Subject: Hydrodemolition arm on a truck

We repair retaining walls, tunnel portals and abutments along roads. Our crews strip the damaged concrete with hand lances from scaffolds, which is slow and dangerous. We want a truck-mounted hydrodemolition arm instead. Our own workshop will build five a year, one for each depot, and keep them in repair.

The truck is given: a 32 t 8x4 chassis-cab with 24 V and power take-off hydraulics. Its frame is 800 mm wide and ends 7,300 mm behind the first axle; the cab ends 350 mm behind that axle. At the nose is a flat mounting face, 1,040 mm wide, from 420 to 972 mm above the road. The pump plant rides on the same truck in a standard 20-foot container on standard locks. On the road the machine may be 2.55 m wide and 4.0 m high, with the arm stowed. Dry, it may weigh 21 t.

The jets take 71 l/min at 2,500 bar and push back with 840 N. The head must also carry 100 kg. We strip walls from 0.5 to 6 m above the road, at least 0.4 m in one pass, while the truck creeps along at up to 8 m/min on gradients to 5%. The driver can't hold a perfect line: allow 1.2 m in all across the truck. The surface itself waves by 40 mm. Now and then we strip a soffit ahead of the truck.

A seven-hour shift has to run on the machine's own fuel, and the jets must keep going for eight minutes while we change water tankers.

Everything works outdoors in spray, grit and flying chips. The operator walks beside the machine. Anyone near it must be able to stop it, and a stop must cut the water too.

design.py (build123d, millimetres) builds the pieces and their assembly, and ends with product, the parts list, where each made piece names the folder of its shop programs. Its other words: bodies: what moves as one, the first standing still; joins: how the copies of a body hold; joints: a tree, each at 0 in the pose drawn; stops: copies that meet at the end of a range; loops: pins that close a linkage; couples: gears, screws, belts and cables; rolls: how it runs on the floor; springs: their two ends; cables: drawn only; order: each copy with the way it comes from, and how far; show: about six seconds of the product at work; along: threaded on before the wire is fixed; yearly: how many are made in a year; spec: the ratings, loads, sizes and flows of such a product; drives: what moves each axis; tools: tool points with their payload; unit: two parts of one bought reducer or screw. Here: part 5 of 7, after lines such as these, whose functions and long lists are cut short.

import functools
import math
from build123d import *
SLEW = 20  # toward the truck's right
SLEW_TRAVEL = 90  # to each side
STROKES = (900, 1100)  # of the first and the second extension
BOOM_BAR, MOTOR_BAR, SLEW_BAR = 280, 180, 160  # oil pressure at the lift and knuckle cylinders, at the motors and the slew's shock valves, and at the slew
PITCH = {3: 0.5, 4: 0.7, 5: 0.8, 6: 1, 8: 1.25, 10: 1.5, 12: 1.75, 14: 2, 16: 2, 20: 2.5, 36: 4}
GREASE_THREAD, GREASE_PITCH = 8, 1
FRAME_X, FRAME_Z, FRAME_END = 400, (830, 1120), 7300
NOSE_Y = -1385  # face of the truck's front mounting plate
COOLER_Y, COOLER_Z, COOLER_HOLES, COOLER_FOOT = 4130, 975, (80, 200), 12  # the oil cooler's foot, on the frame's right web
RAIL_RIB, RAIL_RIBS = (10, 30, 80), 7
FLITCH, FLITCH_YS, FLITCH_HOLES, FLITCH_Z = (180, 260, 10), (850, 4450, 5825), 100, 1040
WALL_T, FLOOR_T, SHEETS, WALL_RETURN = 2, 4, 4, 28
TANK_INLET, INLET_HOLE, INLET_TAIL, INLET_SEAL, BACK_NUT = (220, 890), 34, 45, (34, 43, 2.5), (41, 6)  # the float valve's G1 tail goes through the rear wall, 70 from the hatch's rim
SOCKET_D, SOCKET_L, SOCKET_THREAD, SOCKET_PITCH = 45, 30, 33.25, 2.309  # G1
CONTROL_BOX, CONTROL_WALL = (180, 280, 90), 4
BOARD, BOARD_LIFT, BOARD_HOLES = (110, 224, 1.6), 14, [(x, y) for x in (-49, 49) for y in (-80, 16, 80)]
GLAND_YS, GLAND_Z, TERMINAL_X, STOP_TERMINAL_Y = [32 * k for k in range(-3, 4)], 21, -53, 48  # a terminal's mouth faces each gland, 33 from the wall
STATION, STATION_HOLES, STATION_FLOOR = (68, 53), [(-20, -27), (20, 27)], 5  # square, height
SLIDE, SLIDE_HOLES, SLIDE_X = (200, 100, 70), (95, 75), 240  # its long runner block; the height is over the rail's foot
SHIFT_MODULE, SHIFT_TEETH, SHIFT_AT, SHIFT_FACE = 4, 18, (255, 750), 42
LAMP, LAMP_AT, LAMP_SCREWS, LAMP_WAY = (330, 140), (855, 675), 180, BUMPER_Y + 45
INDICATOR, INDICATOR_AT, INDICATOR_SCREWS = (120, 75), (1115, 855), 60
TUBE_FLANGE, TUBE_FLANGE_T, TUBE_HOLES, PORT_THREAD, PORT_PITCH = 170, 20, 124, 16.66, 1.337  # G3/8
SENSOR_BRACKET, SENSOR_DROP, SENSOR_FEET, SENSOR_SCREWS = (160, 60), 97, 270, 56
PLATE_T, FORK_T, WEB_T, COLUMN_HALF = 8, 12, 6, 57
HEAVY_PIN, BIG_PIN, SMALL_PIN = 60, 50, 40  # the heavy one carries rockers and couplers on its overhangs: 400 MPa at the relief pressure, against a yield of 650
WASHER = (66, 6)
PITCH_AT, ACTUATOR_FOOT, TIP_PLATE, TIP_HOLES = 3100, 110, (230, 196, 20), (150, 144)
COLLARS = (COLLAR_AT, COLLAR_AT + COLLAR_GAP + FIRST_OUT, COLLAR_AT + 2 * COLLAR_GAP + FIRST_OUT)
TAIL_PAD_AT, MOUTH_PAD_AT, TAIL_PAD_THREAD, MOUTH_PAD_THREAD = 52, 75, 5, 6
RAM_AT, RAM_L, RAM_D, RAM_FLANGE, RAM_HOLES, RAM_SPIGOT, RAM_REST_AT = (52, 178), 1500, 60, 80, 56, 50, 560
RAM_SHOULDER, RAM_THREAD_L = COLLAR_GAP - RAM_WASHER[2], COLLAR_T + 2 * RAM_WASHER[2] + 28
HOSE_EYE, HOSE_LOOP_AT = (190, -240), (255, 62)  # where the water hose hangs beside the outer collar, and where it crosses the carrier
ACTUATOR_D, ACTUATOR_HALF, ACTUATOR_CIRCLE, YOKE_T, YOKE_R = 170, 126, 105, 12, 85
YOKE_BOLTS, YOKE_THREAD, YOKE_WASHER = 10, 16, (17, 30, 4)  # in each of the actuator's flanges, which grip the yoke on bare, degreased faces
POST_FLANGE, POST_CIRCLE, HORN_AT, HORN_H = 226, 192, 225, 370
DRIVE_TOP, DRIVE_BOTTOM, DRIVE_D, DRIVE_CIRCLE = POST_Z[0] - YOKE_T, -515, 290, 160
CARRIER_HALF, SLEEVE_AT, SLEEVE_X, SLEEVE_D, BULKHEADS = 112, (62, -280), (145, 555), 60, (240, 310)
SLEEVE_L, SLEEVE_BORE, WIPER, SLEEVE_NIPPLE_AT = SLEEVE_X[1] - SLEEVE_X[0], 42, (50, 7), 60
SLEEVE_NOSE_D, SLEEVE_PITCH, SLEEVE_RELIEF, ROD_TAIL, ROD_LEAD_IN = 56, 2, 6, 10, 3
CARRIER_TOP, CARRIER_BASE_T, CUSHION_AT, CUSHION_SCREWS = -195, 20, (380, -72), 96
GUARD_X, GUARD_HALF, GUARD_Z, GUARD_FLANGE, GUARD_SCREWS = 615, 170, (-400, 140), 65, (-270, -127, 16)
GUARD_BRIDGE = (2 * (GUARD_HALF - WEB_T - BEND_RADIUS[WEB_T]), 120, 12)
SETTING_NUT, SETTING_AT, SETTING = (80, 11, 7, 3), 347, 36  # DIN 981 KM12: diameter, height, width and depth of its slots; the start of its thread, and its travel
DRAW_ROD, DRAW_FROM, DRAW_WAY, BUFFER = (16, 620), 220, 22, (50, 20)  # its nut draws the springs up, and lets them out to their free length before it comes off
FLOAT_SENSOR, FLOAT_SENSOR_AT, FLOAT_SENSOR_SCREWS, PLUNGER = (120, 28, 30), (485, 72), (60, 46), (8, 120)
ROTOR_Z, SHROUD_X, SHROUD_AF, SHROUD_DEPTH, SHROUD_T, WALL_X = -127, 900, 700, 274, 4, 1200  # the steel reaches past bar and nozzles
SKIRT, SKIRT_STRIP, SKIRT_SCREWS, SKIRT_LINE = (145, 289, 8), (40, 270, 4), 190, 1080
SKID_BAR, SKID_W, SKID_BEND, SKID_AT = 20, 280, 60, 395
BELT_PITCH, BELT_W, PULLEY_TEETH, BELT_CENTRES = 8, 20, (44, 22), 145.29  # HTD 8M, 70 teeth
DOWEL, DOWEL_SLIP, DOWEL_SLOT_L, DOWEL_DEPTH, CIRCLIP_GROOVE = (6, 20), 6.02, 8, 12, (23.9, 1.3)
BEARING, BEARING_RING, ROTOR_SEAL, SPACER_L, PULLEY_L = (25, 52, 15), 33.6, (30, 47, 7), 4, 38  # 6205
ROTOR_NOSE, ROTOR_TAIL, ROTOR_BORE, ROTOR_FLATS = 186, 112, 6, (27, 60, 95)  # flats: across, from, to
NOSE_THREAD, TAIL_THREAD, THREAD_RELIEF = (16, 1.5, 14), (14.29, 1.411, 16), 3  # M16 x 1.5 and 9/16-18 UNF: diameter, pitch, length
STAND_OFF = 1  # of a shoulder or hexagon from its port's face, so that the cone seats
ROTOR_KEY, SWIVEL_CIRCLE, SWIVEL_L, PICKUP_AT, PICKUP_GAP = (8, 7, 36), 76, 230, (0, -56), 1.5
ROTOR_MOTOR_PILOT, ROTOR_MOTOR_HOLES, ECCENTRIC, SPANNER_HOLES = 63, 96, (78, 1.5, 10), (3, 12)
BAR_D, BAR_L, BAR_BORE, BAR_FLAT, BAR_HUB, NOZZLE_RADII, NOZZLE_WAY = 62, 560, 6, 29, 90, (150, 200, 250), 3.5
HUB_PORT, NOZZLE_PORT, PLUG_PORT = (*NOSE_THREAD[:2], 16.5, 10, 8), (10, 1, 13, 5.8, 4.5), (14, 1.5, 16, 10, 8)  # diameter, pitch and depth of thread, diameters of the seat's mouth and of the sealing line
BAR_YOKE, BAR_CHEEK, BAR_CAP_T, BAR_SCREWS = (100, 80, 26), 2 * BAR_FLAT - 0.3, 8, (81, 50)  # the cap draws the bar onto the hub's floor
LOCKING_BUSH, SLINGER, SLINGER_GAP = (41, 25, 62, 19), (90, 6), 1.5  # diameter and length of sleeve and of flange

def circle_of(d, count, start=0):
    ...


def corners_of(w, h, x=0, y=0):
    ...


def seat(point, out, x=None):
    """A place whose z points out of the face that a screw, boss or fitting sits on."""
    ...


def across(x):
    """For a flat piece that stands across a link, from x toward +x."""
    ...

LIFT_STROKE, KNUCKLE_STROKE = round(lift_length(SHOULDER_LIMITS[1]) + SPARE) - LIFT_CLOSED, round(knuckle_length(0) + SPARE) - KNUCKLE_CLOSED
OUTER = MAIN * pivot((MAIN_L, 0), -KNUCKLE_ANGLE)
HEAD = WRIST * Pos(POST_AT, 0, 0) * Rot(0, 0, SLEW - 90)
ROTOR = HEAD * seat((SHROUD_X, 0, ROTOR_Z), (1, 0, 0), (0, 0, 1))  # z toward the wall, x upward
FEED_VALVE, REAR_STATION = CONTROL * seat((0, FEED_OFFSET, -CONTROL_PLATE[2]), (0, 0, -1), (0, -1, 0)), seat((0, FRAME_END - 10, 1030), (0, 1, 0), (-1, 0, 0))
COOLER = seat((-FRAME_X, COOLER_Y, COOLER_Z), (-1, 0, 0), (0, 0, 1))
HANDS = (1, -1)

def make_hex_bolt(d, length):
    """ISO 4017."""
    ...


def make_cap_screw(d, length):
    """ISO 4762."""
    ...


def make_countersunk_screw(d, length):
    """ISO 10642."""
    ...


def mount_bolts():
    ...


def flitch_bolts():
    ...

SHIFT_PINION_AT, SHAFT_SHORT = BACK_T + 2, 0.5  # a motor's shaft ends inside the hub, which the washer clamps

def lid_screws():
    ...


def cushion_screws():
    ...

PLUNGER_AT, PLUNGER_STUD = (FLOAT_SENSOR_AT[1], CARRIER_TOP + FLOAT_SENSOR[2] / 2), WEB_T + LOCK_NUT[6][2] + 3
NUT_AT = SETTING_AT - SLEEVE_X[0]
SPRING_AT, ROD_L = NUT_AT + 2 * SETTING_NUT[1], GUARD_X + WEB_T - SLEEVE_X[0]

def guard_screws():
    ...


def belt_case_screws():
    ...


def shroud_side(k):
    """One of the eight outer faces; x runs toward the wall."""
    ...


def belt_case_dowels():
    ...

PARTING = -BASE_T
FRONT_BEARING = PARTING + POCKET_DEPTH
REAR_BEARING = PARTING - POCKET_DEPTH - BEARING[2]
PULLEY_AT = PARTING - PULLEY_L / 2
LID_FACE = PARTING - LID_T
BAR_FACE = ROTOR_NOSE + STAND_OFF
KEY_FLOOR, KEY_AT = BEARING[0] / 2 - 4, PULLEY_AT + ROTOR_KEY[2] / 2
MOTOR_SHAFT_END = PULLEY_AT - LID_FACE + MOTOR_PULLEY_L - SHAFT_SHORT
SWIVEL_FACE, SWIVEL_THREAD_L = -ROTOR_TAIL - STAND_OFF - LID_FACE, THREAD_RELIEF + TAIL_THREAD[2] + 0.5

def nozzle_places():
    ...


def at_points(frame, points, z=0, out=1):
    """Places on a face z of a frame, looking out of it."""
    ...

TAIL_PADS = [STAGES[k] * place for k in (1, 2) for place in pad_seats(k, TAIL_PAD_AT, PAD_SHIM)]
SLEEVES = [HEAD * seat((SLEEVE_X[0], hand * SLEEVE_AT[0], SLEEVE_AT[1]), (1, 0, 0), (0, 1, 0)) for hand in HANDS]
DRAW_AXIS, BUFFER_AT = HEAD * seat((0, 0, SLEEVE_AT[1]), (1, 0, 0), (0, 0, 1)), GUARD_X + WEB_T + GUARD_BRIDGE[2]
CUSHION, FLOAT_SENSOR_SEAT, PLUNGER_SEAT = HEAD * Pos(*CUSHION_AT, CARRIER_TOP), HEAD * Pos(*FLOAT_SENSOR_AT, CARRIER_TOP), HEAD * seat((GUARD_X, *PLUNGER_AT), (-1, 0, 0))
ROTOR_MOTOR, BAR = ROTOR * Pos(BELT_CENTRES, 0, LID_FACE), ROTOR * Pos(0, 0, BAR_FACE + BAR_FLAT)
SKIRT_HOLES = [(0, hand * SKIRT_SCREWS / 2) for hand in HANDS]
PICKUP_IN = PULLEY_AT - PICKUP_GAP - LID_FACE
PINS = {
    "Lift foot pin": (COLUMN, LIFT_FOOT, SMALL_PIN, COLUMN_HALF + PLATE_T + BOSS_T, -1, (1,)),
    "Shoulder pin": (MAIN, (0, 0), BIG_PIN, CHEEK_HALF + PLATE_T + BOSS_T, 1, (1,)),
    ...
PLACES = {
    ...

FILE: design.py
    "Water loop": [HEAD * seat((*HOSE_LOOP_AT, CARRIER_TOP), (0, 0, 1), (0, 1, 0))],
    "Cushion valve": [CUSHION],
    "Cushion screw": at_points(HEAD, cushion_screws(), CARRIER_TOP + 10),
    "Float sensor": [FLOAT_SENSOR_SEAT],
    "Float sensor screw": at_points(FLOAT_SENSOR_SEAT, corners_of(*FLOAT_SENSOR_SCREWS), 4),
    "Float plunger": [PLUNGER_SEAT],
    "Plunger nut": at_points(PLUNGER_SEAT, [(0, 0)], -WEB_T, -1),
    "Guide sleeve": SLEEVES,
    "Rod wiper": [sleeve * seat((0, 0, z), (0, 0, out)) for z, out in ((WIPER[1], -1), (SLEEVE_L - WIPER[1], 1)) for sleeve in SLEEVES],
    "Guide rod": SLEEVES,
    "Float spring": [sleeve * Pos(0, 0, SPRING_AT) for sleeve in SLEEVES],
    "Setting nut": [sleeve * Pos(0, 0, NUT_AT + k * SETTING_NUT[1]) for k in range(2) for sleeve in SLEEVES],
    "Draw rod": at_points(DRAW_AXIS, [(0, 0)], DRAW_FROM, -1),
    "Anchor nut": at_points(DRAW_AXIS, [(0, 0)], BULKHEADS[1] + YOKE_T) + at_points(DRAW_AXIS, [(0, 0)], BULKHEADS[0], -1),
    "Float buffer": [DRAW_AXIS * Pos(0, 0, BUFFER_AT)],
    "Draw nut": [DRAW_AXIS * Pos(0, 0, BUFFER_AT + BUFFER[1] + WASHER[1])],
    # head
    "Guard": [HEAD],
    "Guard bridge": [HEAD * Pos(0, 0, SLEEVE_AT[1]) * across(GUARD_X + WEB_T)],
    "Bridge bolt": [sleeve * Pos(0, 0, ROD_L + GUARD_BRIDGE[2]) for sleeve in SLEEVES],
    "Hose grommet": [HEAD * seat((GUARD_X, 0, ROTOR_Z), (-1, 0, 0)), OUTER * seat((COLLARS[0], *HOSE_EYE), (-1, 0, 0))],
    "Lead grommet": [HEAD * seat((GUARD_X, -PICKUP_AT[1], ROTOR_Z), (-1, 0, 0))],
    "Guard bolt": [HEAD * seat((SHROUD_X - WEB_T, y, z), (-1, 0, 0)) for y, z in guard_screws()],
    "Guard nut": [HEAD * seat((SHROUD_X + WEB_T, y, z), (1, 0, 0)) for y, z in guard_screws()],
    "Shroud back": [ROTOR],
    "Shroud wall": [ROTOR, ROTOR * Rot(0, 0, 180)],
    "Wall skid": [ROTOR * Pos(hand * SKID_AT, 0, WEB_T) * Rot(0, 0, 90) for hand in HANDS],
    "Skirt": [ROTOR * shroud_side(k) for k in range(8)],
    "Skirt strip": [ROTOR * shroud_side(k) * Pos(0, 0, SKIRT[2]) for k in range(8)],
    "Skirt bolt": [p for k in range(8) for p in at_points(ROTOR * shroud_side(k), SKIRT_HOLES, SKIRT[2] + SKIRT_STRIP[2])],
    "Skirt nut": [p for k in range(8) for p in at_points(ROTOR * shroud_side(k), SKIRT_HOLES, -SHROUD_T, -1)],
    "Belt case": [ROTOR * Pos(0, 0, PARTING)],
    "Belt lid": [ROTOR * Pos(0, 0, PARTING)],
    "Case dowel": at_points(ROTOR, belt_case_dowels(), PARTING - DOWEL[1] / 2),
    "Case screw": at_points(ROTOR, belt_case_screws(), LID_FACE, -1),
    "Case bolt": at_points(ROTOR, belt_case_screws(), WEB_T),
    "Rotor seal": [ROTOR * Pos(0, 0, -ROTOR_SEAL[2] - 0.5)],
    "Bearing inner ring": [ROTOR * Pos(0, 0, z) for z in (FRONT_BEARING, REAR_BEARING)],
    "Bearing outer ring": [ROTOR * Pos(0, 0, z) for z in (FRONT_BEARING, REAR_BEARING)],
    "Rotor shaft": [ROTOR],
    "Rotor spacer": [ROTOR * Pos(0, 0, z) for z in (PULLEY_AT + PULLEY_L, PULLEY_AT - SPACER_L)],
    "Rotor key": [ROTOR * seat((KEY_FLOOR, 0, KEY_AT), (1, 0, 0), (0, 0, 1))],
    "Rotor circlip": [ROTOR * Pos(0, 0, REAR_BEARING - 1.2)],
    "Rotor pulley": [ROTOR * Pos(0, 0, PULLEY_AT)],
    "Pulse wheel": [ROTOR * Pos(0, 0, PULLEY_AT)],
    "Motor pulley": [ROTOR * Pos(BELT_CENTRES, 0, PULLEY_AT)],
    "Belt": [ROTOR * Pos(0, 0, PARTING)],
    "Motor bush": [ROTOR_MOTOR],
    "Rotor motor": [ROTOR_MOTOR],
    "Rotor motor shaft": [ROTOR_MOTOR],
    "Motor washer": at_points(ROTOR_MOTOR, [(0, hand * ROTOR_MOTOR_HOLES / 2) for hand in HANDS], -10, -1),
    "Rotor motor bolt": at_points(ROTOR_MOTOR, [(0, hand * ROTOR_MOTOR_HOLES / 2) for hand in HANDS], -11.6, -1),
    "Water swivel": [ROTOR * Pos(0, 0, LID_FACE)],
    "Water swivel shaft": [ROTOR * Pos(0, 0, LID_FACE)],
    "Water swivel screw": at_points(ROTOR, circle_of(SWIVEL_CIRCLE, 4, 45), LID_FACE - 8, -1),
    "Rotor pickup": at_points(ROTOR, [PICKUP_AT], LID_FACE, -1),
    "Rotor slinger": [ROTOR * Pos(0, 0, WEB_T + SLINGER_GAP)],
    "Locking bush": [ROTOR * Pos(0, 0, BAR_FACE - BAR_YOKE[2])],
    "Bar hub": [ROTOR * Pos(0, 0, BAR_FACE)],
    "Nozzle bar": [BAR],
    "Nozzle": at_points(BAR, [(0, y) for y in nozzle_places()], BAR_FLAT),
    "Bar plug": [BAR * seat((0, hand * BAR_L / 2, 0), (0, hand, 0)) for hand in HANDS],
    "Bar cap": [BAR * Pos(0, 0, BAR_FLAT)],
    "Bar cap bolt": at_points(BAR, corners_of(*BAR_SCREWS), BAR_FLAT + BAR_CAP_T),
}

# The screws: kind, thread, length. All are class 8.8 or better; those in tapped holes go in with medium threadlocker, the others have lock nuts.
SCREWS = {
    "Flitch bolt": ("ISO4017", 16, 40), "Rear bolt": ("ISO4017", 8, 12), "Jib bolt": ("ISO4017", 8, 20), "Tank bolt": ("ISO4017", 16, 25), "Bed bolt": ("ISO4017", 16, 35), "Diesel tank bolt": ("ISO4017", 16, 35),
    "Mounting bolt": ("ISO4017", 16, 50), "Rack screw": ("ISO10642", 10, 50), "Arm bolt": ("ISO4017", 12, 25), "Headlamp screw": ("ISO4762", 6, 16), "Indicator screw": ("ISO4762", 6, 16), "Number screw": ("ISO4762", 6, 16),
    "Cover bolt": ("ISO4017", 10, 25), "Tube screw": ("ISO4762", 16, 40), "Shift motor screw": ("ISO4762", 12, 35), "Pinion screw": ("ISO10642", 6, 20), "Valve screw": ("ISO4762", 8, 20),
    "Control box screw": ("ISO4762", 6, 16), "Board screw": ("ISO4762", 3, 8), "Lid screw": ("ISO4762", 4, 16), "Bracket screw": ("ISO4762", 6, 12), "Slew sensor screw": ("ISO4762", 6, 12), "Retainer bolt": ("ISO4017", 12, 30),
    "Keeper bolt": ("ISO4017", 8, 16), "Inclinometer screw": ("ISO4762", 6, 16), "Trunnion bolt": ("ISO4017", 16, 25), "Tail pad screw": ("ISO10642", TAIL_PAD_THREAD, 12), "Mouth pad bolt": ("ISO4017", MOUTH_PAD_THREAD, 12), "Ram screw": ("ISO4762", 8, 40),
    "Actuator bolt": ("ISO4017", 16, 50), "Yoke bolt": ("ISO4017", YOKE_THREAD, 35), "Post bolt": ("ISO4017", 12, 30), "Carrier bolt": ("ISO4017", 12, 35), "Cushion screw": ("ISO4762", 8, 20), "Float sensor screw": ("ISO4762", 5, 12),
    "Bridge bolt": ("ISO4017", 16, 35), "Guard bolt": ("ISO4017", 10, 25), "Skirt bolt": ("ISO4017", 8, 30), "Case screw": ("ISO4762", 8, 60), "Case bolt": ("ISO4017", 8, 25), "Rotor motor bolt": ("ISO4017", 8, 25), "Water swivel screw": ("ISO4762", 6, 20),
    "Shift guide screw": ("ISO4762", 14, 45), "Slide screw": ("ISO4762", 12, 35), "Shoe screw": ("ISO4762", 10, 40), "Foot screw": ("ISO4762", 16, 55), "Bar cap bolt": ("ISO4017", 8, 25),
    "Hatch screw": ("ISO4762", 6, 12), "Cooler bolt": ("ISO4017", 12, 30), "Receiver screw": ("ISO4762", 6, 16), "Station screw": ("ISO4762", 4, 16),
}
SCREW_SHAPES = {"ISO4017": make_hex_bolt, "ISO4762": make_cap_screw, "ISO10642": make_countersunk_screw}


def copies(name, shape):
    return [place * shape for place in PLACES[name]]


def screws(name):
    kind, d, length = SCREWS[name]
    return copies(name, SCREW_SHAPES[kind](d, length))


# ---------------------------------------------------------------- the product

S235, S355, C45, ALLOY = "mild steel S235", "structural steel S355", "steel C45", "alloy steel 42CrMo4"
STAINLESS, MARINE, BRONZE, ALUMINIUM, ACETAL = "stainless steel 304", "stainless steel 316", "phosphor bronze", "aluminium 6061-T6", "acetal (POM)"
CRANE, DARK, LIGHT, TRIM, PALE, BROWN = "#737882 paint", "#45474a paint", "#b9bbc0 paint", "#787c82 paint", "#d5d7da paint", "#6a5f50 paint"
STEEL, BRIGHT, BLACK, ZINC = "bright steel", "stainless steel", "blackened steel", "zinc steel"
TRUCK = "four-axle truck chassis-cab 8x4, 32 t, with creep gearbox, oil motor and spring brake, hub-reduction axles, power take-off hydraulics and a stop button in the cab, whose two channels also come out at both front corners"
PUMP_UNIT = "high-pressure pump unit on a skid with rubber mounts: 400 kW diesel with fuel filter, starter, alternator and two 12 V 225 Ah batteries, triplex pump 250 MPa 71 l/min, booster, 24 V dump valve, safety valve and controls"
SHIFT_UNIT = "orbital hydraulic motor 315 cm3, 825 N m, keyed shaft 32, with holding valve and absolute multi-turn encoder, CAN bus"
GUIDE_UNIT = "ball rail guide, size 55, 2180 long, hard chromed, with cover strip and two long runner blocks of 190 kN static, scrapers and lubricators"
LIFT_UNIT = f"hydraulic cylinder 90/50 x {LIFT_STROKE}, bushed eyes for 40 mm pins, counterbalance valve, {BOOM_BAR} bar"
KNUCKLE_UNIT = f"hydraulic cylinder 105/56 x {KNUCKLE_STROKE}, bushed eyes for pins of {HEAVY_PIN} and {BIG_PIN} mm, counterbalance valve, {BOOM_BAR} bar"
RAM_UNITS = [f"hydraulic cylinder 50/30 x {stroke}, front flange, M20 end, counterbalance valve, {BOOM_BAR // 10} MPa, with a built-in stroke transducer, CAN bus" for stroke in STROKES]
PITCH_UNIT = "helical hydraulic rotary actuator, foot mount, 180 degrees, 5000 N m at 250 bar, with holding valve"
SWIVEL_UNIT = "enclosed worm gearbox slew drive 62:1, 3200 N m, with orbital hydraulic motor 80 cm3 and absolute multi-turn encoder, CAN bus"
ROTOR_UNIT = "orbital hydraulic motor 12.5 cm3, 16 N m, 1550 rpm, keyed shaft 16, with a case drain port"
FLOAT_UNIT = "inductive linear position sensor with plunger, 60 mm stroke, CAN bus, 24 V, IP69K"
WATER_UNIT = "high-pressure water swivel, lantern flange, floating shaft 9/16-18 UNF, 3000 bar, 76 l/min, 1000 rpm"
ENCLOSURE = "die-cast aluminium enclosure 180 x 280 x 90, IP66"
STOP_UNIT = "emergency stop button 22 mm, 40 mm head, twist release"
STATION_UNIT = "emergency stop button in a yellow box, 68 square, 40 mm head, two break contacts, IP66"


def made(name, material, finish, **more):
    return {"folder": name.lower().replace(" ", "_"), "material": material, "finish": finish, **more}


def bought(name, material, finish, grams, **more):
    return {"bought": name, "material": material, "finish": finish, "grams": grams, **more}


def spot(frame, x=0, y=0, z=0):
    return [round(v, 3) for v in (frame * Pos(x, y, z)).position]


def way(frame, x, y, z):
    return [round(v, 6) for v in (frame * Pos(x, y, z)).position - frame.position]


def tapped(d, start, along, depth, pitch=None, male=False):
    return {"male": male, "d": d, "pitch": pitch or PITCH[d], "from": list(start), "to": list(Vector(start) + Vector(along) * depth)}


def coned_thread(port):
    d, pitch, depth = port[:3]
    return [tapped(d, (0, 0, STAND_OFF), (0, 0, -1), STAND_OFF + depth - pitch, pitch, True)]


# Rotor shaft and nozzle bar are cold-worked 316 of 900 MPa yield, autofrettaged, with lapped seats
# The rotor's bearings are sealed and greased for life (2RS); the belt case's halves and the motor's bush go in with sealant
PIECES = {
    "Chassis": bought(TRUCK, "steel", DARK, 5600000, threads=[tapped(16, (x, NOSE_Y, z), (0, 1, 0), 40) for x, z in mount_bolts()] + [tapped(16, (hand * FRAME_X, y, FLITCH_Z), (-hand, 0, 0), 40) for hand, y in flitch_bolts()]
                      + [tapped(4, spot(REAR_STATION, x, y), (0, -1, 0), 16) for x, y in STATION_HOLES] + [tapped(12, spot(COOLER, x, y), (1, 0, 0), 40) for x, y in corners_of(*COOLER_HOLES)]),
    "Cab": bought(TRUCK, "steel", "white paint", 620000),
    "Cowl": bought(TRUCK, "PP", "#4b505a plastic", 18000),
    "Windscreen": bought(TRUCK, "glass", "clear", 28000),
    "Cab interior": bought(TRUCK, "PP", "#30363a plastic", 190000),
    "Grille": bought(TRUCK, "PP", "#6c707c plastic", 12000),
    "Grille mesh": bought(TRUCK, "PP", "black plastic", 4000),
    "Sump guard": bought(TRUCK, "steel", "#9b9d9c paint", 20000),
    "Apron": bought(TRUCK, "steel", TRIM, 70000),
    "Sun visor": bought(TRUCK, "PP", "#8a8e9a plastic", 9000),
    "Side window": bought(TRUCK, "glass", "clear", 5000),
    "Rear window": bought(TRUCK, "glass", "clear", 3200),
    "Rear rubber": bought(TRUCK, "rubber EPDM", "black rubber", 400),
    "Window rubber": bought(TRUCK, "rubber EPDM", "black rubber", 600),
    "Cab stop": bought(TRUCK, "PA6", "red plastic", 60),
    "Mirror": bought(TRUCK, "PP", "#5d6170 plastic", 5000),
    "Light bar": bought(TRUCK, "aluminium", "aluminium", 9000),
    "Beacon": bought(TRUCK, "PC", "#f09a3a plastic", 1500),
    "Work lamp": bought(TRUCK, "PC", "#b4b8c0 plastic", 1500),
    "Roof camera": bought(TRUCK, "PC", "black plastic", 250),
    "Wing": bought(TRUCK, "PP", TRIM, 9000),
    "Side marker": bought(TRUCK, "PC", "#f2703c plastic", 90),
    "Mudguard": bought(TRUCK, "PP", TRIM, 6000),
    "Twin mudguard": bought(TRUCK, "PP", TRIM, 9000),
    "Fuel tank": bought(TRUCK, "aluminium", "aluminium", 45000),
    "Exhaust box": bought(TRUCK, "stainless steel", "stainless steel", 130000),
    "Oil supply": bought(TRUCK, "steel", DARK, 160000),
    "Oil cooler": bought("air-blast oil cooler on a bracket, 0.28 kW/K at 60 l/min, with bypass, 10 micron spin-on filter, thermostat and guarded fan 24 V 200 W", "aluminium", "black paint", 17000),
    "Side guard": bought(TRUCK, "aluminium", "aluminium", 14000),
    "Creep drive": bought(TRUCK, "cast iron", DARK, 190000),
    "Propeller shaft": bought(TRUCK, "steel", DARK, 90000),
    "Front hub": bought(TRUCK, "cast iron", "grey paint", 90000),
    "Axle shaft": bought(TRUCK, "steel", "grey paint", 330000),
    "Rim": bought(TRUCK, "steel", "#c9cbce paint", 40000),
    "Twin rim": bought(TRUCK, "steel", "#c9cbce paint", 80000),
    "Tyre": bought(TRUCK, "rubber", "black rubber", 66000),
    "Runner": made("Runner", S355, PALE),
    "Runner cap": made("Runner cap", S355, PALE),
    "Bolster": made("Bolster", S355, PALE),
    "Side rail": made("Side rail", S355, PALE),
    "Rail rib": made("Rail rib", S355, PALE),
    "Flitch plate": made("Flitch plate", S355, PALE),
    "Lock collar": made("Lock collar", S355, PALE),
    "Control plate": made("Control plate", S355, PALE),
    "Fill plate": made("Fill plate", S355, PALE),
    "Twist lock": bought("screw-down twist lock, ISO 3874, M36", "forged steel", "zinc steel", 2200, threads=[tapped(36, (0, 0, 0), (0, 0, -1), 50, male=True)]),
    "Twist lock nut": bought("hexagon nut M36 for a twist lock", "steel", "zinc steel", 370, threads=[tapped(36, (0, 0, 0), (0, 0, 1), 29)]),
    "Left casting": bought("container corner casting, ISO 1161, left hand", "cast steel", PALE, 11000),
    "Right casting": bought("container corner casting, ISO 1161, right hand", "cast steel", PALE, 11000),
    "Corner post": made("Corner post", S355, PALE),
    "Long rail": made("Long rail", S355, PALE),
    "Front sill": made("Front sill", S355, PALE),
    "Jib rail": made("Jib rail", S355, PALE),
    "Hose sleeve": bought("flanged hose sleeve for a 40 mm hole, bore 28, 150 long, EPDM", "rubber EPDM", "black rubber", 120),
    "Rear rail": made("Rear rail", S355, PALE),
    "Bearer": made("Bearer", S355, PALE),
    "Floor plate": made("Floor plate", S235, PALE),
    "Floor grommet": bought("grommet for a 60 mm hole in 4 mm plate, EPDM", "rubber EPDM", "black rubber", 14),
    "Roof sheet": made("Roof sheet", S235, PALE),
    "Bed plate": made("Bed plate", S355, PALE),
    "Side panel": made("Side panel", S235, PALE),
    "Intake louvre": bought("steel weather louvre in a weld-in frame, 1.3 m2 free, with mesh", "steel", PALE, 58000),
    "Front panel": made("Front panel", S235, PALE),
    "Flat panel": made("Flat panel", S235, PALE),
    "Louvre panel": made("Louvre panel", S235, PALE),
    "Service door": bought("double steel service door in a weld-in frame, with hinges and lock", "steel", PALE, 95000),
    "Rear panel": made("Rear panel", S235, PALE),
    "Louvre frame": made("Louvre frame", S235, PALE),
    "Louvre slat": made("Louvre slat", S235, PALE),
    "Jib plate": made("Jib plate", S355, "white paint"),
    "Hose jib": made("Hose jib", S235, "white paint"),
    "Jib sleeve": bought("flanged hose sleeve for a 54 mm hole, bore 28, 40 long, EPDM", "rubber EPDM", "black rubber", 85),
    "Tank shell": made("Tank shell", STAINLESS, BRIGHT),
    "Tank front": made("Tank front", STAINLESS, BRIGHT),
    "Tank rear": made("Tank rear", STAINLESS, BRIGHT),
    "Tank lid": made("Tank lid", STAINLESS, BRIGHT),
    "Tank foot": made("Tank foot", STAINLESS, BRIGHT),
    "Tank socket": made("Tank socket", STAINLESS, BRIGHT),
    "Float valve": bought("float valve with a long G1 tail for a back nut, 150 l/min", "stainless steel 316", BRIGHT, 1200, threads=[tapped(SOCKET_THREAD, (0, 0, 0), (0, 0, -1), INLET_TAIL, SOCKET_PITCH, True)]),
    "Inlet seal": bought("bonded seal G1, 34 x 43 x 2.5, stainless and nitrile, 250 bar", "stainless steel 316", BRIGHT, 8),
    "Back nut": bought("hex lock nut G1, 41 across flats, 6 high", "stainless steel 316", BRIGHT, 28, threads=[tapped(SOCKET_THREAD, (0, 0, 0), (0, 0, 1), BACK_NUT[1], SOCKET_PITCH)]),
    "Level switch": bought("capacitive level switch G1, 24 V", "stainless steel 316", BRIGHT, 350, threads=[tapped(SOCKET_THREAD, (0, 0, 0), (0, 0, -1), SOCKET_L, SOCKET_PITCH, True)]),
    "Tank hatch": bought("tank hatch 400 with screw lid and vent", "PP", "black plastic", 1400),
    "Fill coupling": bought("claw coupling G1 with non-return valve, for the tanker", "stainless steel 316", BRIGHT, 420, threads=[tapped(SOCKET_THREAD, (0, 0, 0), (0, 0, -1), 20, SOCKET_PITCH, True)]),
    "Diesel coupling": bought("dry-break diesel coupling G1, with cap", "stainless steel 316", BRIGHT, 520, threads=[tapped(SOCKET_THREAD, (0, 0, 0), (0, 0, -1), 20, SOCKET_PITCH, True)]),
    "Diesel tank": bought("steel diesel tank 700 l, baffled, on feet, with overfill stop, breather, gauge and cock", "steel", DARK, 190000),
    "Pump engine": bought(PUMP_UNIT, "cast iron", "#2f4f7f paint", 1900000),
    "Fuel filter": bought(PUMP_UNIT, "aluminium", "aluminium", 3000),
    "Starter": bought(PUMP_UNIT, "steel", "black paint", 14000),
    "Alternator": bought(PUMP_UNIT, "aluminium", "aluminium", 8000),
    "Starter battery": bought(PUMP_UNIT, "PP", "black plastic", 57000),
    "Battery strap": bought(PUMP_UNIT, "steel", ZINC, 1100),
    "Battery isolator": bought(PUMP_UNIT, "PA6", "red plastic", 600),
    "Water pump": bought(PUMP_UNIT, "cast iron", "#a8261e paint", 1120000),
    "Pump skid": bought(PUMP_UNIT, "steel", DARK, 240000),
    "Skid foot": bought(PUMP_UNIT, "steel", DARK, 20000),
    "Skid mount": bought(PUMP_UNIT, "rubber NR", "black rubber", 1200),
    "Booster pump": bought(PUMP_UNIT, "stainless steel", BRIGHT, 16000),
    "Safety valve": bought(PUMP_UNIT, "stainless steel", BRIGHT, 5000),
    "Pressure transducer": bought(PUMP_UNIT, "stainless steel", BRIGHT, 300),
    "Inlet switch": bought(PUMP_UNIT, "stainless steel", BRIGHT, 300),
    "Pump panel": bought(PUMP_UNIT, "steel", "grey paint", 22000, threads=[tapped(4, (0, y, z), (-1, 0, 0), 16) for y, z in STATION_HOLES]),
    "Water filter": bought("twin bag filter, 1 micron, 100 l/min", "stainless steel", BRIGHT, 90000),
    "Beam": made("Beam", S355, CRANE),
    "Beam end": made("Beam end", S355, CRANE),
    "Rail": made("Rail", S355, CRANE),
    "Shift guide": bought(GUIDE_UNIT, "steel, hard chromed", "chrome", 33000),
    "Mounting plate": made("Mounting plate", S355, CRANE),
    "Rack seat": made("Rack seat", S355, CRANE),
    "Shift rack": made("Shift rack", C45, STEEL),
    "Bumper face": made("Bumper face", S235, TRIM),
    "Bumper tube": made("Bumper tube", S235, TRIM),
    "Bumper lip": made("Bumper lip", S235, TRIM),
    "Bumper cap": made("Bumper cap", S235, TRIM),
    "Cap handle": made("Hose loop", S235, PALE),
    "Bumper arm": made("Bumper arm", S355, TRIM),
    "Headlamp": bought("truck headlamp 330 x 140, 24 V 70 W", "PC", "#c4cbc8 plastic", 1900, threads=[tapped(6, (k * LAMP_SCREWS / 2, LAMP[1] / 2 + 18, 0), (0, 0, -1), 16) for k in HANDS]),

    "Indicator": bought("LED direction indicator 120 x 75, 24 V 3 W", "PC", "#f2703c plastic", 180, threads=[tapped(6, (k * INDICATOR_SCREWS / 2, 0, 0), (0, 0, 1), 14) for k in HANDS]),
    "Number plate": bought("number plate 520 x 120", "aluminium", "white paint", 300),
    "Number nut": {"bought": "ISO7040 M6"},
    "Carriage back": made("Carriage back", S355, DARK),
    "Carriage side": made("Carriage side", S355, DARK),
    "Upper deck": made("Upper deck", S355, DARK),
    "Lower deck": made("Lower deck", S355, DARK),
    "Upper boss": made("Upper boss", S355, DARK),
    "Lower boss": made("Lower boss", S355, DARK),
    "Upper bush": made("Upper bush", BRONZE, "bronze"),
    "Lower bush": made("Lower bush", BRONZE, "bronze"),
    "Slew seal": bought("rotary shaft seal 250 x 270 x 15, NBR", "rubber NBR", "black rubber", 240),
    "Lower seal": bought("rotary shaft seal 90 x 110 x 12, NBR", "rubber NBR", "black rubber", 70),
    "Slide block": bought(GUIDE_UNIT, "steel", STEEL, 5200, threads=[tapped(12, (x, y, SLIDE[2]), (0, 0, -1), 19) for x, y in corners_of(*SLIDE_HOLES)]),
    "Carriage cover": made("Carriage cover", S355, DARK),
    "Slew rack": made("Slew rack", ALLOY, STEEL),
    "Slew piston": made("Slew piston", BRONZE, "bronze"),
    "Piston seal": bought("hydraulic piston U-cup 100 x 85 x 9, polyurethane 95 Shore A, 400 bar", "rubber PU", "#2a6fb0 rubber", 18),
    "Rack shoe": made("Rack shoe", BRONZE, "bronze"),
    "Mesh greaser": bought("cone-headed greaser with a spout 50 long, M8 x 1", "zinc steel", ZINC, 13, threads=[tapped(GREASE_THREAD, (0, 0, 0), (0, 0, -1), 5.5, GREASE_PITCH, True)]),
    "Slew tube": made("Slew tube", S355, DARK),
    "Tube cap": made("Tube cap", S355, DARK),
    "Tube flange": made("Tube flange", S355, DARK),
    "Port adaptor": bought("hydraulic adaptor G3/8 with restrictor and seal", "steel", "zinc steel", 60, threads=[tapped(PORT_THREAD, (0, 0, 0), (0, 0, -1), 12, PORT_PITCH, True)]),
    "Shift motor": bought(SHIFT_UNIT, "cast iron", "black paint", 11000),
    "Shift motor shaft": bought(SHIFT_UNIT, "steel", STEEL, 1500, threads=[tapped(6, (0, 0, SHIFT_PINION_AT + SHIFT_FACE - SHAFT_SHORT), (0, 0, -1), 20)]),
    "Shift encoder": bought(SHIFT_UNIT, "aluminium", "aluminium", 300),
    "Shift pinion": made("Shift pinion", ALLOY, BLACK),
    "Pinion washer": made("Pinion washer", C45, BLACK),
    "Valve bank": bought("proportional valve bank, 7 sections with relief and load-holding valves, 60 l/min, 350 bar, CAN bus, 24 V 4 A", "cast iron", "black paint", 26000),
    "Feed valve": bought("proportional valve bank, 2 sections, spring-centred, with counterbalance valves and a normally open unloading valve, 60 l/min, 350 bar, CAN bus, 24 V 2 A", "cast iron", "black paint", 9500),
    "Control box": bought(ENCLOSURE, "aluminium", "grey paint", 1450, threads=[tapped(3, (x, y, BOARD_LIFT), (0, 0, -1), 8) for x, y in BOARD_HOLES] + [tapped(16, (-CONTROL_BOX[0] / 2, y, GLAND_Z), (1, 0, 0), CONTROL_WALL, 1.5) for y in GLAND_YS]
                          + [tapped(4, (x, y, CONTROL_BOX[2]), (0, 0, -1), 16) for x, y in lid_screws()]),
    "Sealing washer": bought("bonded seal M6, 6.7 x 11 x 1, nitrile, 400 bar", "steel", ZINC, 0.4),
    "Control board": made("Control board", "FR4", "green plastic"),
    "Control lid": bought("lid with gasket for an enclosure 180 x 280, IP66", "aluminium", "grey paint", 540),
    "Cable gland": bought("cable gland M16 x 1.5, IP68", "PA6", "black plastic", 8, threads=[tapped(16, (0, 0, 0), (0, 0, -1), 8, 1.5, True)]),
    "Stop button": bought(STOP_UNIT, "PA6", "yellow plastic", 14, threads=[tapped(22, (0, 0, -0.5), (0, 0, -1), 14.5, 1.5, True)]),
    "Stop head": bought(STOP_UNIT, "PA6", "red plastic", 14),
    "Stop contacts": bought("contact block with fixing ring, 2 NC, 24 V 3 A", "PA6", "grey plastic", 32, threads=[tapped(22, (0, 0, 0), (0, 0, -1), 11, 1.5)]),
    "Radio receiver": bought("receiver of a crane radio remote control, CAN bus, two stop contacts, 24 V 0.3 A, IP67", "PC", "black plastic", 1100),
    "Stop station": bought(STATION_UNIT, "PC", "yellow plastic", 170),
    "Station head": bought(STATION_UNIT, "PA6", "red plastic", 14),
    "Sensor bracket": made("Sensor bracket", S235, DARK),
    "Slew sensor": bought("contactless angle sensor, CAN bus, 24 V, IP69K", "PBT", "black plastic", 90, threads=[tapped(6, (k * SENSOR_SCREWS / 2, 0, 0), (0, 0, 1), 10) for k in HANDS]),
    "Slew shaft": made("Slew shaft", ALLOY, CRANE),
    "Retainer": made("Retainer", STAINLESS, BRIGHT),
    "Sensor magnet": {"bought": "MAGNET 10x5"},
    "Column foot": made("Column foot", S355, CRANE),
    "Column side": made("Column side", S355, CRANE),
    "Column front": made("Column front", S355, CRANE),
    "Column rear": made("Column rear", S355, CRANE),
    "Lift barrel": bought(LIFT_UNIT, "steel", "#55585d paint", 21000),
    "Lift rod": bought(LIFT_UNIT, "steel, hard chromed", "chrome", 19000),
    "Lift foot pin": made("Lift foot pin", ALLOY, STEEL),
    "Shoulder pin": made("Shoulder pin", ALLOY, STEEL),
    "Lift head pin": made("Lift head pin", ALLOY, STEEL),
    "Anchor pin": made("Shoulder pin", ALLOY, STEEL),
    "Knuckle pin": made("Knuckle pin", ALLOY, STEEL),
    "Rocker pin": made("Rocker pin", ALLOY, STEEL),
    "Link pin": made("Link pin", ALLOY, STEEL),
    "Shoulder hub": made("Shoulder hub", S355, CRANE),
    "Knuckle hub": made("Knuckle hub", S355, CRANE),
    "Rocker hub": made("Rocker hub", S355, CRANE),
    "Small boss": made("Small boss", S355, CRANE),
    "Big boss": made("Big boss", S355, CRANE),
    "Big bush": bought("wrapped composite bush 50 x 55 x 40", "mild steel strip with sintered bronze and PTFE lining", "tin-plated steel", 124),
    "Small bush": bought("wrapped composite bush 40 x 44 x 40", "mild steel strip with sintered bronze and PTFE lining", "tin-plated steel", 80),
    "Keeper": made("Keeper", S355, ZINC),
    "Grease nipple": bought("short cone-headed greaser, M8 x 1, 10.5 high", "zinc steel", ZINC, 4.4, threads=[tapped(GREASE_THREAD, (0, 0, 0), (0, 0, -1), 5.5, GREASE_PITCH, True)]),
    "Main cheek": made("Main cheek", S355, CRANE),
    "Main back": made("Main back", S355, CRANE),
    "Main belly": made("Main belly", S355, CRANE),
    "Hose loop": made("Hose loop", S235, CRANE),
    "Loop pad": made("Loop pad", S235, CRANE),
    "Inclinometer": bought("inclinometer, CAN bus, 24 V, IP69K", "PBT", "black plastic", 80),
    "Knuckle barrel": bought(KNUCKLE_UNIT, "steel", LIGHT, 24000),
    "Knuckle rod": bought(KNUCKLE_UNIT, "steel, hard chromed", "chrome", 19000),
    "Link": made("Link", S355, CRANE),
    "Coupler": made("Coupler", S355, CRANE),
    "Rocker boss": made("Rocker boss", S355, CRANE),
    "Link bush": bought("wrapped bronze bush with grease pockets 60 x 65 x 40", "bronze CuSn8", "bronze", 170),
    "Coupler boss": made("Coupler boss", S355, CRANE),
    "Coupler bush": bought("wrapped bronze bush with grease pockets and hole 50 x 55 x 40", "bronze CuSn8", "bronze", 140),
    "Fork plate": made("Fork plate", S355, CRANE),
    "Trunnion": made("Trunnion", S355, CRANE),
    "Trunnion ring": bought("hardened and ground inner ring IR 45 x 50 x 40", "bearing steel 100Cr6", STEEL, 115),
    "End washer": made("End washer", S355, ZINC),
    "Outer shell": made("Outer shell", S355, CRANE),
    "First shell": made("First shell", S355, DARK),
    "Second shell": made("Second shell", S355, DARK),
    "Outer collar": made("Outer collar", S355, CRANE),
    "First collar": made("First collar", S355, DARK),
    "Second collar": made("Second collar", S355, DARK),
    "Ram rest": made("Ram rest", S355, CRANE),
    "Boom band": made("Boom band", S355, CRANE),
    "Hose hanger": made("Hose hanger", S355, CRANE),
    "Tail pad": made("Tail pad", ACETAL, "white plastic"),
    "Mouth pad": made("Mouth pad", BRONZE, "bronze"),
    "Pad shim": made("Pad shim", STAINLESS, BRIGHT),
    "First barrel": bought(RAM_UNITS[0], "steel", LIGHT, 12000, threads=[tapped(8, (0, y, z), (-1, 0, 0), 20) for y, z in corners_of(RAM_HOLES, RAM_HOLES)]),
    "Second barrel": bought(RAM_UNITS[1], "steel", LIGHT, 12000, threads=[tapped(8, (0, y, z), (-1, 0, 0), 20) for y, z in corners_of(RAM_HOLES, RAM_HOLES)]),
    "First rod": bought(RAM_UNITS[0], "steel, hard chromed", "chrome", 7300, threads=[tapped(20, (RAM_SHOULDER, 0, 0), (1, 0, 0), RAM_THREAD_L, male=True)]),
    "Second rod": bought(RAM_UNITS[1], "steel, hard chromed", "chrome", 8400, threads=[tapped(20, (RAM_SHOULDER, 0, 0), (1, 0, 0), RAM_THREAD_L, male=True)]),
    "Ram nut": {"bought": "ISO7040 M20"},
    "Ram washer": bought("spherical washer in its wide conical seat, DIN 6319 C and G, for M20", "hardened steel", BLACK, 140),
    "First transducer": bought(RAM_UNITS[0], "stainless steel", BRIGHT, 350),
    "Second transducer": bought(RAM_UNITS[1], "stainless steel", BRIGHT, 350),
    "Tip plate": made("Tip plate", S355, DARK),
    "Valve hanger": made("Valve hanger", S355, DARK),
    "Tip valve": bought("proportional valve bank, 3 sections with relief valves, 30 l/min, 250 bar, CAN bus, 24 V 2 A", "aluminium", "black paint", 6500),
    "Pitch actuator": bought(PITCH_UNIT, "steel", DARK, 28000, threads=[tapped(16, (-ACTUATOR_FOOT, y, z), (1, 0, 0), 30) for y, z in corners_of(*TIP_HOLES)]),
    "Pitch shaft": bought(PITCH_UNIT, "steel", STEEL, 16000, threads=[tapped(YOKE_THREAD, (x, hand * ACTUATOR_HALF, z), (0, -hand, 0), 22) for hand in HANDS for x, z in circle_of(ACTUATOR_CIRCLE, YOKE_BOLTS)]),
    "Yoke side": made("Yoke side", S355, DARK),
    "Yoke washer": bought("hardened washer EN 14399-6, M16", "steel", ZINC, 15),
    "Yoke bridge": made("Yoke bridge", S355, DARK),
    "Hose horn": made("Hose horn", S355, DARK),
    "Wrist post": made("Wrist post", S355, DARK),
    "Post flange": made("Post flange", S355, DARK),
    "Swivel wheel": bought(SWIVEL_UNIT, "steel", DARK, 10000, threads=[tapped(12, (x, y, DRIVE_TOP), (0, 0, -1), 24) for x, y in circle_of(POST_CIRCLE, 8, 22.5)]),
    "Swivel housing": bought(SWIVEL_UNIT, "cast iron", DARK, 13000, threads=[tapped(12, (x, y, DRIVE_BOTTOM), (0, 0, 1), 22) for x, y in circle_of(DRIVE_CIRCLE, 8, 22.5)]),
    "Swivel worm": bought(SWIVEL_UNIT, "steel", STEEL, 3000),
    "Swivel motor": bought(SWIVEL_UNIT, "cast iron", DARK, 5200),
    "Swivel encoder": bought(SWIVEL_UNIT, "aluminium", DARK, 300),
    "Carrier base": made("Carrier base", S355, DARK),
    "Carrier cheek": made("Carrier cheek", S355, DARK),
    "Bulkhead": made("Bulkhead", S355, DARK),
    "Carrier top": made("Carrier top", S355, DARK),
    "Water loop": made("Water loop", S235, DARK),
    "Cushion valve": bought("crossover cushion valve with accumulator, 30 l/min, 140 bar", "aluminium", BROWN, 3200),
    "Guide sleeve": made("Guide sleeve", S355, DARK),
    "Rod wiper": bought("metal-cased rod wiper 40 x 50 x 7, polyurethane", "rubber PU", "black rubber", 12),
    "Guide rod": made("Guide rod", STAINLESS, BRIGHT),
    "Float spring": made("Float spring", STAINLESS, BRIGHT),
    "Setting nut": bought("slotted shaft nut DIN 981 KM12, M60 x 2, stainless", "stainless steel", BRIGHT, 170, threads=[tapped(SLEEVE_D, (0, 0, 0), (0, 0, 1), SETTING_NUT[1], SLEEVE_PITCH)]),
    "Draw rod": {"bought": "ROD M{}x{}".format(*DRAW_ROD)},
    "Anchor nut": {"bought": "ISO7040 M16"},
    "Draw nut": {"bought": "ISO7040 M16"},
    "Float buffer": bought("stretch-fit buffer ring 16 x 50 x 20, polyurethane 90 Shore A", "rubber PU", "#c8702a rubber", 43),
    "Float sensor": bought(FLOAT_UNIT, "aluminium", DARK, 240),
    "Float plunger": bought(FLOAT_UNIT, "stainless steel", BRIGHT, 55, threads=[tapped(6, (0, 0, 0), (0, 0, -1), PLUNGER_STUD, male=True)]),
    "Plunger nut": {"bought": "ISO7040 M6"},
    "Guard": made("Guard", S355, BROWN),
    "Guard bridge": made("Guard bridge", S355, BROWN),
    "Hose grommet": bought("grommet for a 60 mm hole in 6 mm plate, EPDM", "rubber EPDM", "black rubber", 16),
    "Lead grommet": bought("grommet for a 16 mm hole in 6 mm plate, EPDM", "rubber EPDM", "black rubber", 2),
    "Guard nut": {"bought": "ISO7040 M10"},
    "Shroud back": made("Shroud back", S355, BROWN),
    "Shroud wall": made("Shroud wall", "wear steel 450 HB", BROWN),
    "Wall skid": made("Wall skid", S355, BROWN),
    "Skirt": made("Skirt", "rubber NR", "black rubber"),
    "Skirt strip": made("Skirt strip", STAINLESS, BRIGHT),
    "Skirt nut": {"bought": "ISO7040 M8"},
    "Belt case": made("Belt case", ALUMINIUM, "aluminium"),
    "Belt lid": made("Belt lid", ALUMINIUM, "aluminium"),
    "Case dowel": {"bought": "ISO2338 6x20"},
    "Rotor seal": bought("rotary shaft seal 30 x 47 x 7, type A, nbr", "rubber", "black rubber", 15),
    "Bearing inner ring": {"bought": "BEARING 6205"},
    "Bearing outer ring": {"bought": "BEARING 6205"},
    "Rotor shaft": made("Rotor shaft", MARINE, BRIGHT, threads=[tapped(d, (0, 0, z + out * THREAD_RELIEF), (0, 0, out), length, pitch, True) for (d, pitch, length), z, out in ((NOSE_THREAD, ROTOR_NOSE, 1), (TAIL_THREAD, -ROTOR_TAIL, -1))]),
    "Rotor spacer": made("Rotor spacer", STAINLESS, BRIGHT),
    "Rotor key": bought("parallel key DIN6885 A 8 x 7 x 36, steel C45", "steel C45", STEEL, 15),
    "Rotor circlip": bought("shaft circlip DIN 471 25 x 1.2, groove 23.9 x 1.3", "spring steel", "blackened spring steel", 2),
    "Rotor pulley": bought("timing pulley HTD 8M, 44 teeth, 20 mm belt, bore 25, keyway", "aluminium 6061", "aluminium", 680),
    "Pulse wheel": made("Pulse wheel", S235, ZINC),
    "Motor pulley": bought("timing pulley HTD 8M, 22 teeth, 20 mm belt, bore 16, keyway", "steel", BLACK, 480),
    "Belt": bought("timing belt round-tooth 8 mm, 20 wide, endless, 560 long, 70 teeth", "rubber", "black rubber", 65, flexible=True),
    "Motor bush": made("Motor bush", ALUMINIUM, "aluminium"),
    "Rotor motor": bought(ROTOR_UNIT, "cast iron", "black paint", 1900),
    "Rotor motor shaft": bought(ROTOR_UNIT, "steel", STEEL, 250, threads=[tapped(6, (0, 0, MOTOR_SHAFT_END), (0, 0, -1), 20)]),
    "Motor washer": {"bought": "ISO7089 M8"},
    "Water swivel": bought(WATER_UNIT, "stainless steel 316", BRIGHT, 2600),
    "Water swivel shaft": bought(WATER_UNIT, "stainless steel 316", BRIGHT, 800, threads=[tapped(TAIL_THREAD[0], (0, 0, SWIVEL_FACE), (0, 0, -1), SWIVEL_THREAD_L, TAIL_THREAD[1])]),
    "Rotor pickup": bought("inductive speed pickup M12 x 1 with lock nut, 4 mm range, 24 V, IP69K", "stainless steel", BRIGHT, 35, threads=[tapped(12, (0, 0, 0), (0, 0, -1), PICKUP_IN, 1, True)]),
    "Rotor slinger": bought("stretch-fit flinger disc 30 x 90 x 6, polyurethane", "rubber PU", "black rubber", 40),
    "Locking bush": bought("keyless locking bush, self-centring shaft clamp 30 x 41, stainless, 300 N m, 20 kN", "stainless steel", BRIGHT, 450),
    "Bar hub": made("Bar hub", STAINLESS, BRIGHT),
    "Nozzle bar": made("Nozzle bar", MARINE, BRIGHT, threads=[tapped(HUB_PORT[0], (0, 0, -BAR_FLAT), (0, 0, 1), HUB_PORT[2], HUB_PORT[1])]),
    "Nozzle": bought("sapphire nozzle 0.7 mm in a holder M10 x 1, coned for a 60 degree seat, 3000 bar", "stainless steel 316", BRIGHT, 30, threads=coned_thread(NOZZLE_PORT)),
    "Bar plug": bought("high-pressure plug M14 x 1.5, coned for a 60 degree seat, 3000 bar", "stainless steel 316", BRIGHT, 42, threads=coned_thread(PLUG_PORT)),
    "Bar cap": made("Bar cap", STAINLESS, BRIGHT),
    **{name: {"bought": f"{kind} M{d}x{length}"} for name, (kind, d, length) in SCREWS.items()},
}


def named(*items):
    """Copies: "Keeper" is all of them, "Keeper-2" one, "Keeper-2..5" a run."""
    out = []
    for item in items:
        name, _, numbers = item.partition("-")
        first, _, last = numbers.partition("..")
        out += [f"{name}-{k}" for k in (range(int(first), int(last or first) + 1) if numbers else range(1, len(PLACES[name]) + 1))]
    return out


def place_of(copy):
    name, _, number = copy.partition("-")
    return PLACES[name][int(number) - 1]


def joined(how, first, *others):
    return [[a, b, how] for a in named(first) for b in named(*others)]


def paired(how, first, second):
    return [[a, b, how] for a, b in zip(named(first), named(second), strict=True)]


def pin_set(name):
    """A pin's keepers, their bolts, and its nipples."""
    k = list(PINS).index(name)
    first = sum(len(pin[5]) for pin in list(PINS.values())[:k]) + 1
    last = first + len(PINS[name][5]) - 1
    return f"Keeper-{first}..{last}", f"Keeper bolt-{2 * first - 1}..{2 * last}", f"Grease nipple-{2 * k + 1}..{2 * k + 2}"


def pad_set(end, stage):
    """The shims, pads and screws at the "Tail" or the "Mouth" on which the first (0) or the second extension (1) slides."""
    count = len(TAIL_PADS) // 2
    runs = (("Pad shim", stage + 2 * (end == "Mouth"), count), (f"{end} pad", stage, count), ("Tail pad screw" if end == "Tail" else "Mouth pad bolt", stage, 2 * count))
    return [f"{name}-{k * n + 1}..{(k + 1) * n}" for name, k, n in runs]


def with_pins(*names):
    return [item for name in names for item in (name, *pin_set(name))]


BODIES = {
    "truck": ["Chassis-1"],
    **{f"front wheel {k}": named(f"Front hub-{k}", f"Rim-{k}", f"Tyre-{k}") for k in (1, 2, 3, 4)},
    "third axle": named("Axle shaft-1", "Twin rim-1..2", "Tyre-5..8"),
    "fourth axle": named("Axle shaft-2", "Twin rim-3..4", "Tyre-9..12"),
    "propeller shaft": named("Propeller shaft"),
    "carriage": named("Carriage back", "Carriage side", "Upper deck", "Lower deck", "Upper boss", "Lower boss", "Upper bush", "Lower bush", "Slew seal", "Lower seal", "Slide block", "Slide screw", "Rack shoe", "Shoe screw", "Mesh greaser", "Carriage cover", "Cover bolt",
                      "Slew tube", "Tube cap", "Tube flange", "Tube screw", "Port adaptor", "Shift motor", "Shift encoder", "Shift motor screw", "Valve bank", "Valve screw-1..4",
                      "Sensor bracket", "Bracket screw", "Slew sensor", "Slew sensor screw", "Grease nipple-15..16"),
    "stop head": named("Stop head"),
    **{f"station head {k}": named(f"Station head-{k}") for k in (1, 2, 3, 4, 5)},
    "shift pinion": named("Shift motor shaft", "Shift pinion", "Pinion washer-1", "Pinion screw-1"),
    "slew rack": named("Slew rack", "Slew piston", "Piston seal"),
    "column": named("Slew shaft", "Retainer", "Retainer bolt", "Sensor magnet", "Column foot", "Foot screw", "Column side", "Column front", "Column rear", "Shoulder hub", "Big bush-1..2", "Small boss-1..2", "Hose loop-1..2", *with_pins("Lift foot pin")),
    "lift barrel": named("Lift barrel"),
    "lift rod": named("Lift rod"),
    "main boom": named("Main cheek", "Main back", "Main belly", "Knuckle hub", "Rocker hub", "Big bush-3..4", "Small bush-1..2", "Small boss-3..4", "Big boss-1..2", "Big boss-5..6", "Hose loop-3..4", "Inclinometer-1", "Inclinometer screw-1..2",
                       *with_pins("Shoulder pin", "Lift head pin", "Anchor pin")),
    "knuckle rod": named("Knuckle rod"),
    "knuckle barrel": named("Knuckle barrel"),
    "rocker": named("Link", "Rocker boss", "Link bush", *with_pins("Rocker pin")),
    "coupler": named("Coupler", "Coupler boss", "Coupler bush", "Grease nipple-17..18", *with_pins("Link pin")),
    "outer boom": named("Outer shell", "Outer collar", "Fork plate", "Big boss-3..4", "Trunnion", "Trunnion ring", "End washer-1..2", "Trunnion bolt", "Ram rest", "Boom band", "Loop pad", "Hose loop-5..6", "Inclinometer-2", "Inclinometer screw-3..4",
                        "Hose hanger", "Hose grommet-2", *pad_set("Mouth", 0), "First barrel", "First transducer", "Ram screw-1..4", *with_pins("Knuckle pin")),
    "first extension": named("First shell", "First collar", *pad_set("Tail", 0), *pad_set("Mouth", 1),
                             "First rod", "Ram nut-1", "Ram washer-1..2", "Second barrel", "Second transducer", "Ram screw-5..8"),
    "second extension": named("Second shell", "Second collar", *pad_set("Tail", 1), "Second rod", "Ram nut-2", "Ram washer-3..4",
                              "Tip plate", "Valve hanger", "Tip valve", "Valve screw-5..8", "Pitch actuator", "Actuator bolt"),
    "wrist": named("Pitch shaft", "Yoke side", "Yoke washer", "Yoke bolt", "Yoke bridge", "Hose horn", "Wrist post", "Post flange", "Post bolt", "Swivel wheel", "Inclinometer-3", "Inclinometer screw-5..6"),
    "carrier": named("Swivel housing", "Swivel motor", "Swivel encoder", "Carrier base", "Carrier bolt", "Carrier cheek", "Bulkhead", "Carrier top", "Cushion valve", "Cushion screw", "Guide sleeve",
                     "Small bush-3..6", "Rod wiper", "Grease nipple-19..20", "Float spring", "Setting nut", "Draw rod", "Anchor nut", "Float buffer", "End washer-3", "Draw nut", "Float sensor", "Float sensor screw", "Water loop"),
    "worm": named("Swivel worm"),
    "head": named("Guard", "Guard bridge", "Bridge bolt", "Hose grommet-1", "Lead grommet", "Guard bolt", "Guard nut", "Guide rod", "Float plunger", "Plunger nut", "Shroud back", "Shroud wall", "Wall skid", "Skirt", "Skirt strip", "Skirt bolt", "Skirt nut",
                  "Belt case", "Belt lid", "Case dowel", "Case screw", "Case bolt", "Rotor seal", "Bearing outer ring", "Belt", "Motor bush", "Rotor motor", "Motor washer", "Rotor motor bolt", "Water swivel", "Water swivel screw", "Rotor pickup"),
    "rotor": named("Rotor shaft", "Bearing inner ring", "Rotor spacer", "Rotor key", "Rotor circlip", "Rotor pulley", "Pulse wheel", "Water swivel shaft",
                   "Rotor slinger", "Locking bush", "Bar hub", "Nozzle bar", "Nozzle", "Bar plug", "Bar cap", "Bar cap bolt"),
    "rotor motor": named("Rotor motor shaft", "Motor pulley", "Pinion washer-2", "Pinion screw-2"),
}

CASTINGS = named("Left casting-1", "Right casting-1..2", "Left casting-2", "Right casting-3", "Left casting-3..4", "Right casting-4")  # as CORNERS
END_RAILS = [named("Front sill", "Rear rail-1"), named("Jib rail", "Rear rail-2")]
WALLS = [(named("Long rail-2", "Long rail-4"), named("Corner post-1", "Side panel-1..4", "Intake louvre", "Side panel-5..6", "Corner post-2")), (named("Front sill", "Jib rail"), named("Corner post-1", "Front panel", "Corner post-3")),
         (named("Long rail-1", "Long rail-3"), named("Corner post-3", "Side panel-7..9", "Flat panel", "Louvre panel", "Service door", "Corner post-4"))]

# All welds are MAG fillet or butt welds; the tank's are TIG. The yoke is tacked together on its actuator, so that it fits without play.
# Bought bushes, seals and dowels have their nominal size here; their maker's oversize gives the press
JOINS = [
    *joined("weld", "Runner", "Bolster"), *joined("weld", "Side rail", "Bolster"), *joined("weld", "Runner-1", "Flitch plate-1..3"), *joined("weld", "Runner-2", "Flitch plate-4..6"),
    *joined("weld", "Side rail-1", f"Rail rib-1..{RAIL_RIBS}", "Fill plate"), *joined("weld", "Side rail-2", f"Rail rib-{RAIL_RIBS + 1}..{2 * RAIL_RIBS}", "Control plate"),
    *joined("weld", "Runner-1", "Runner cap-1..2"), *joined("weld", "Runner-2", "Runner cap-3..4"), *paired("weld", "Bolster", "Lock collar-1..2"), *paired("weld", "Bolster", "Lock collar-3..4"),
    *[[corner, other, "weld"] for k, corner in enumerate(CASTINGS) for other in (f"Corner post-{k % 4 + 1}", f"Long rail-{k // 4 * 2 + 2 - k % 4 // 2}", END_RAILS[k // 4][k % 2])],
    *joined("weld", "Long rail-1..2", "Bearer-1..7", "Floor plate"), *joined("weld", "Long rail-3..4", "Bearer-8..10", "Roof sheet"),
    *[[f"{name}-{k}", f"Floor plate-{n}", "weld"] for name in ("Bearer", "Bed plate") for k in range(1, 2 * SHEETS) for n in range((k + 1) // 2, k // 2 + 2)], *joined("weld", "Bed plate-8..9", "Floor plate-1..2"),
    *[[rail, panel, "weld"] for rails, wall in WALLS for rail in rails for panel in wall[1:-1]], *[[a, b, "weld"] for rails, wall in WALLS for a, b in zip(wall, wall[1:])],
    *joined("weld", "Louvre frame", "Louvre panel", "Louvre slat"), *joined("weld", "Jib plate", "Hose jib"), *joined("press", "Jib rail", "Hose sleeve"), *joined("press", "Hose jib", "Jib sleeve"),
    *joined("weld", "Tank shell", "Tank front", "Tank rear", "Tank lid", "Tank foot"), *joined("weld", "Tank lid", "Tank front", "Tank rear", "Tank socket-4..5"), *joined("weld", "Tank rear", "Tank socket-1..3"),
    *joined("weld", "Beam", "Beam end", "Rail", "Rack seat", "Mounting plate"),
    *joined("weld", "Bumper face", "Bumper tube", "Bumper lip", "Bumper cap", "Bumper arm"), *joined("weld", "Bumper arm", "Bumper tube"), *joined("weld", "Bumper cap-1", "Cap handle"),
    *joined("weld", "Carriage back", "Carriage side", "Upper deck", "Lower deck"), *joined("weld", "Carriage side", "Upper deck", "Lower deck"), *joined("weld", "Upper deck", "Upper boss"), *joined("weld", "Lower deck", "Lower boss"),
    *joined("press", "Upper boss", "Upper bush", "Slew seal"), *joined("press", "Lower boss", "Lower bush", "Lower seal"), *joined("press", "Slew rack", "Slew piston"), *paired("press", "Slew piston", "Piston seal"),
    *paired("weld", "Slew tube", "Tube cap"), *paired("weld", "Slew tube", "Tube flange"),
    *joined("weld", "Column foot", "Column side", "Column front", "Column rear"), *joined("weld", "Column side", "Column front", "Column rear", "Shoulder hub"), *paired("weld", "Column side", "Small boss-1..2"),
    *joined("weld", "Shoulder hub", "Column front", "Column rear"), *joined("weld", "Column rear", "Hose loop-1..2"), *joined("press", "Shoulder hub", "Big bush-1..2"), *joined("glue", "Retainer", "Sensor magnet"),
    *joined("weld", "Main cheek", "Main back", "Main belly", "Knuckle hub", "Rocker hub"), *paired("weld", "Main cheek", "Small boss-3..4"), *paired("weld", "Main cheek", "Big boss-5..6"), *paired("weld", "Main cheek", "Big boss-1..2"),
    *joined("weld", "Main back", "Main belly", "Hose loop-3..4"), *joined("weld", "Knuckle hub", "Main back", "Main belly"), *joined("press", "Knuckle hub", "Big bush-3..4"), *joined("press", "Rocker hub", "Small bush-1..2"),
    *paired("weld", "Link", "Rocker boss"), *paired("weld", "Coupler", "Coupler boss"), *paired("press", "Rocker boss", "Link bush"), *paired("press", "Coupler boss", "Coupler bush"), *paired("press", "Trunnion", "Trunnion ring"),
    *joined("weld", "Outer shell-1", "Outer shell-2", "Ram rest"), *joined("weld", "Outer shell", "Outer collar", "Fork plate", "Loop pad"), *paired("weld", "Loop pad", "Hose loop-5..6"), *paired("weld", "Fork plate", "Big boss-3..4"), *paired("weld", "Fork plate", "Trunnion"),
    *paired("weld", "Outer shell", "Boom band"), *joined("weld", "Outer collar", "Hose hanger"), *joined("weld", "First shell-1", "First shell-2"), *joined("weld", "First shell", "First collar"),
    *joined("weld", "Second shell-1", "Second shell-2"), *joined("weld", "Second shell", "Second collar", "Tip plate", "Valve hanger"),
    *joined("weld", "Yoke bridge", "Yoke side", "Hose horn", "Wrist post"), *joined("weld", "Wrist post", "Post flange"),
    *joined("weld", "Carrier cheek", "Carrier base", "Bulkhead", "Carrier top"), *joined("weld", "Bulkhead", "Guide sleeve"), *[join for pair in ("Small bush-3..4", "Small bush-5..6", "Rod wiper-1..2", "Rod wiper-3..4") for join in paired("press", "Guide sleeve", pair)],
    *joined("weld", "Carrier top", "Water loop"), *joined("press", "Draw rod", "Float buffer"), *joined("weld", "Guard", "Guard bridge"), *joined("weld", "Shroud back", "Shroud wall", "Wall skid"), *joined("weld", "Shroud wall-1", "Shroud wall-2"),
    *joined("press", "Belt case", "Rotor seal", "Case dowel"), *joined("press", "Rotor shaft", "Bearing inner ring", "Rotor slinger"), *joined("clamp", "Locking bush", "Rotor shaft", "Bar hub"),
]


def hinge(name, on, moves, frame, axis=(0, -1, 0), **more):
    return {"name": name, "type": "hinge", "on": on, "moves": moves, "at": spot(frame), "axis": way(frame, *axis), **more}


def slide(name, on, moves, frame, limits, axis=(1, 0, 0), **more):
    return {"name": name, "type": "slide", "on": on, "moves": moves, "at": spot(frame), "axis": way(frame, *axis), "range": [round(v, 2) for v in limits], **more}


X, Y, Z = (1, 0, 0), (0, 1, 0), (0, 0, 1)
SLEW_RANGE = [SLEW - SLEW_TRAVEL, SLEW + SLEW_TRAVEL]
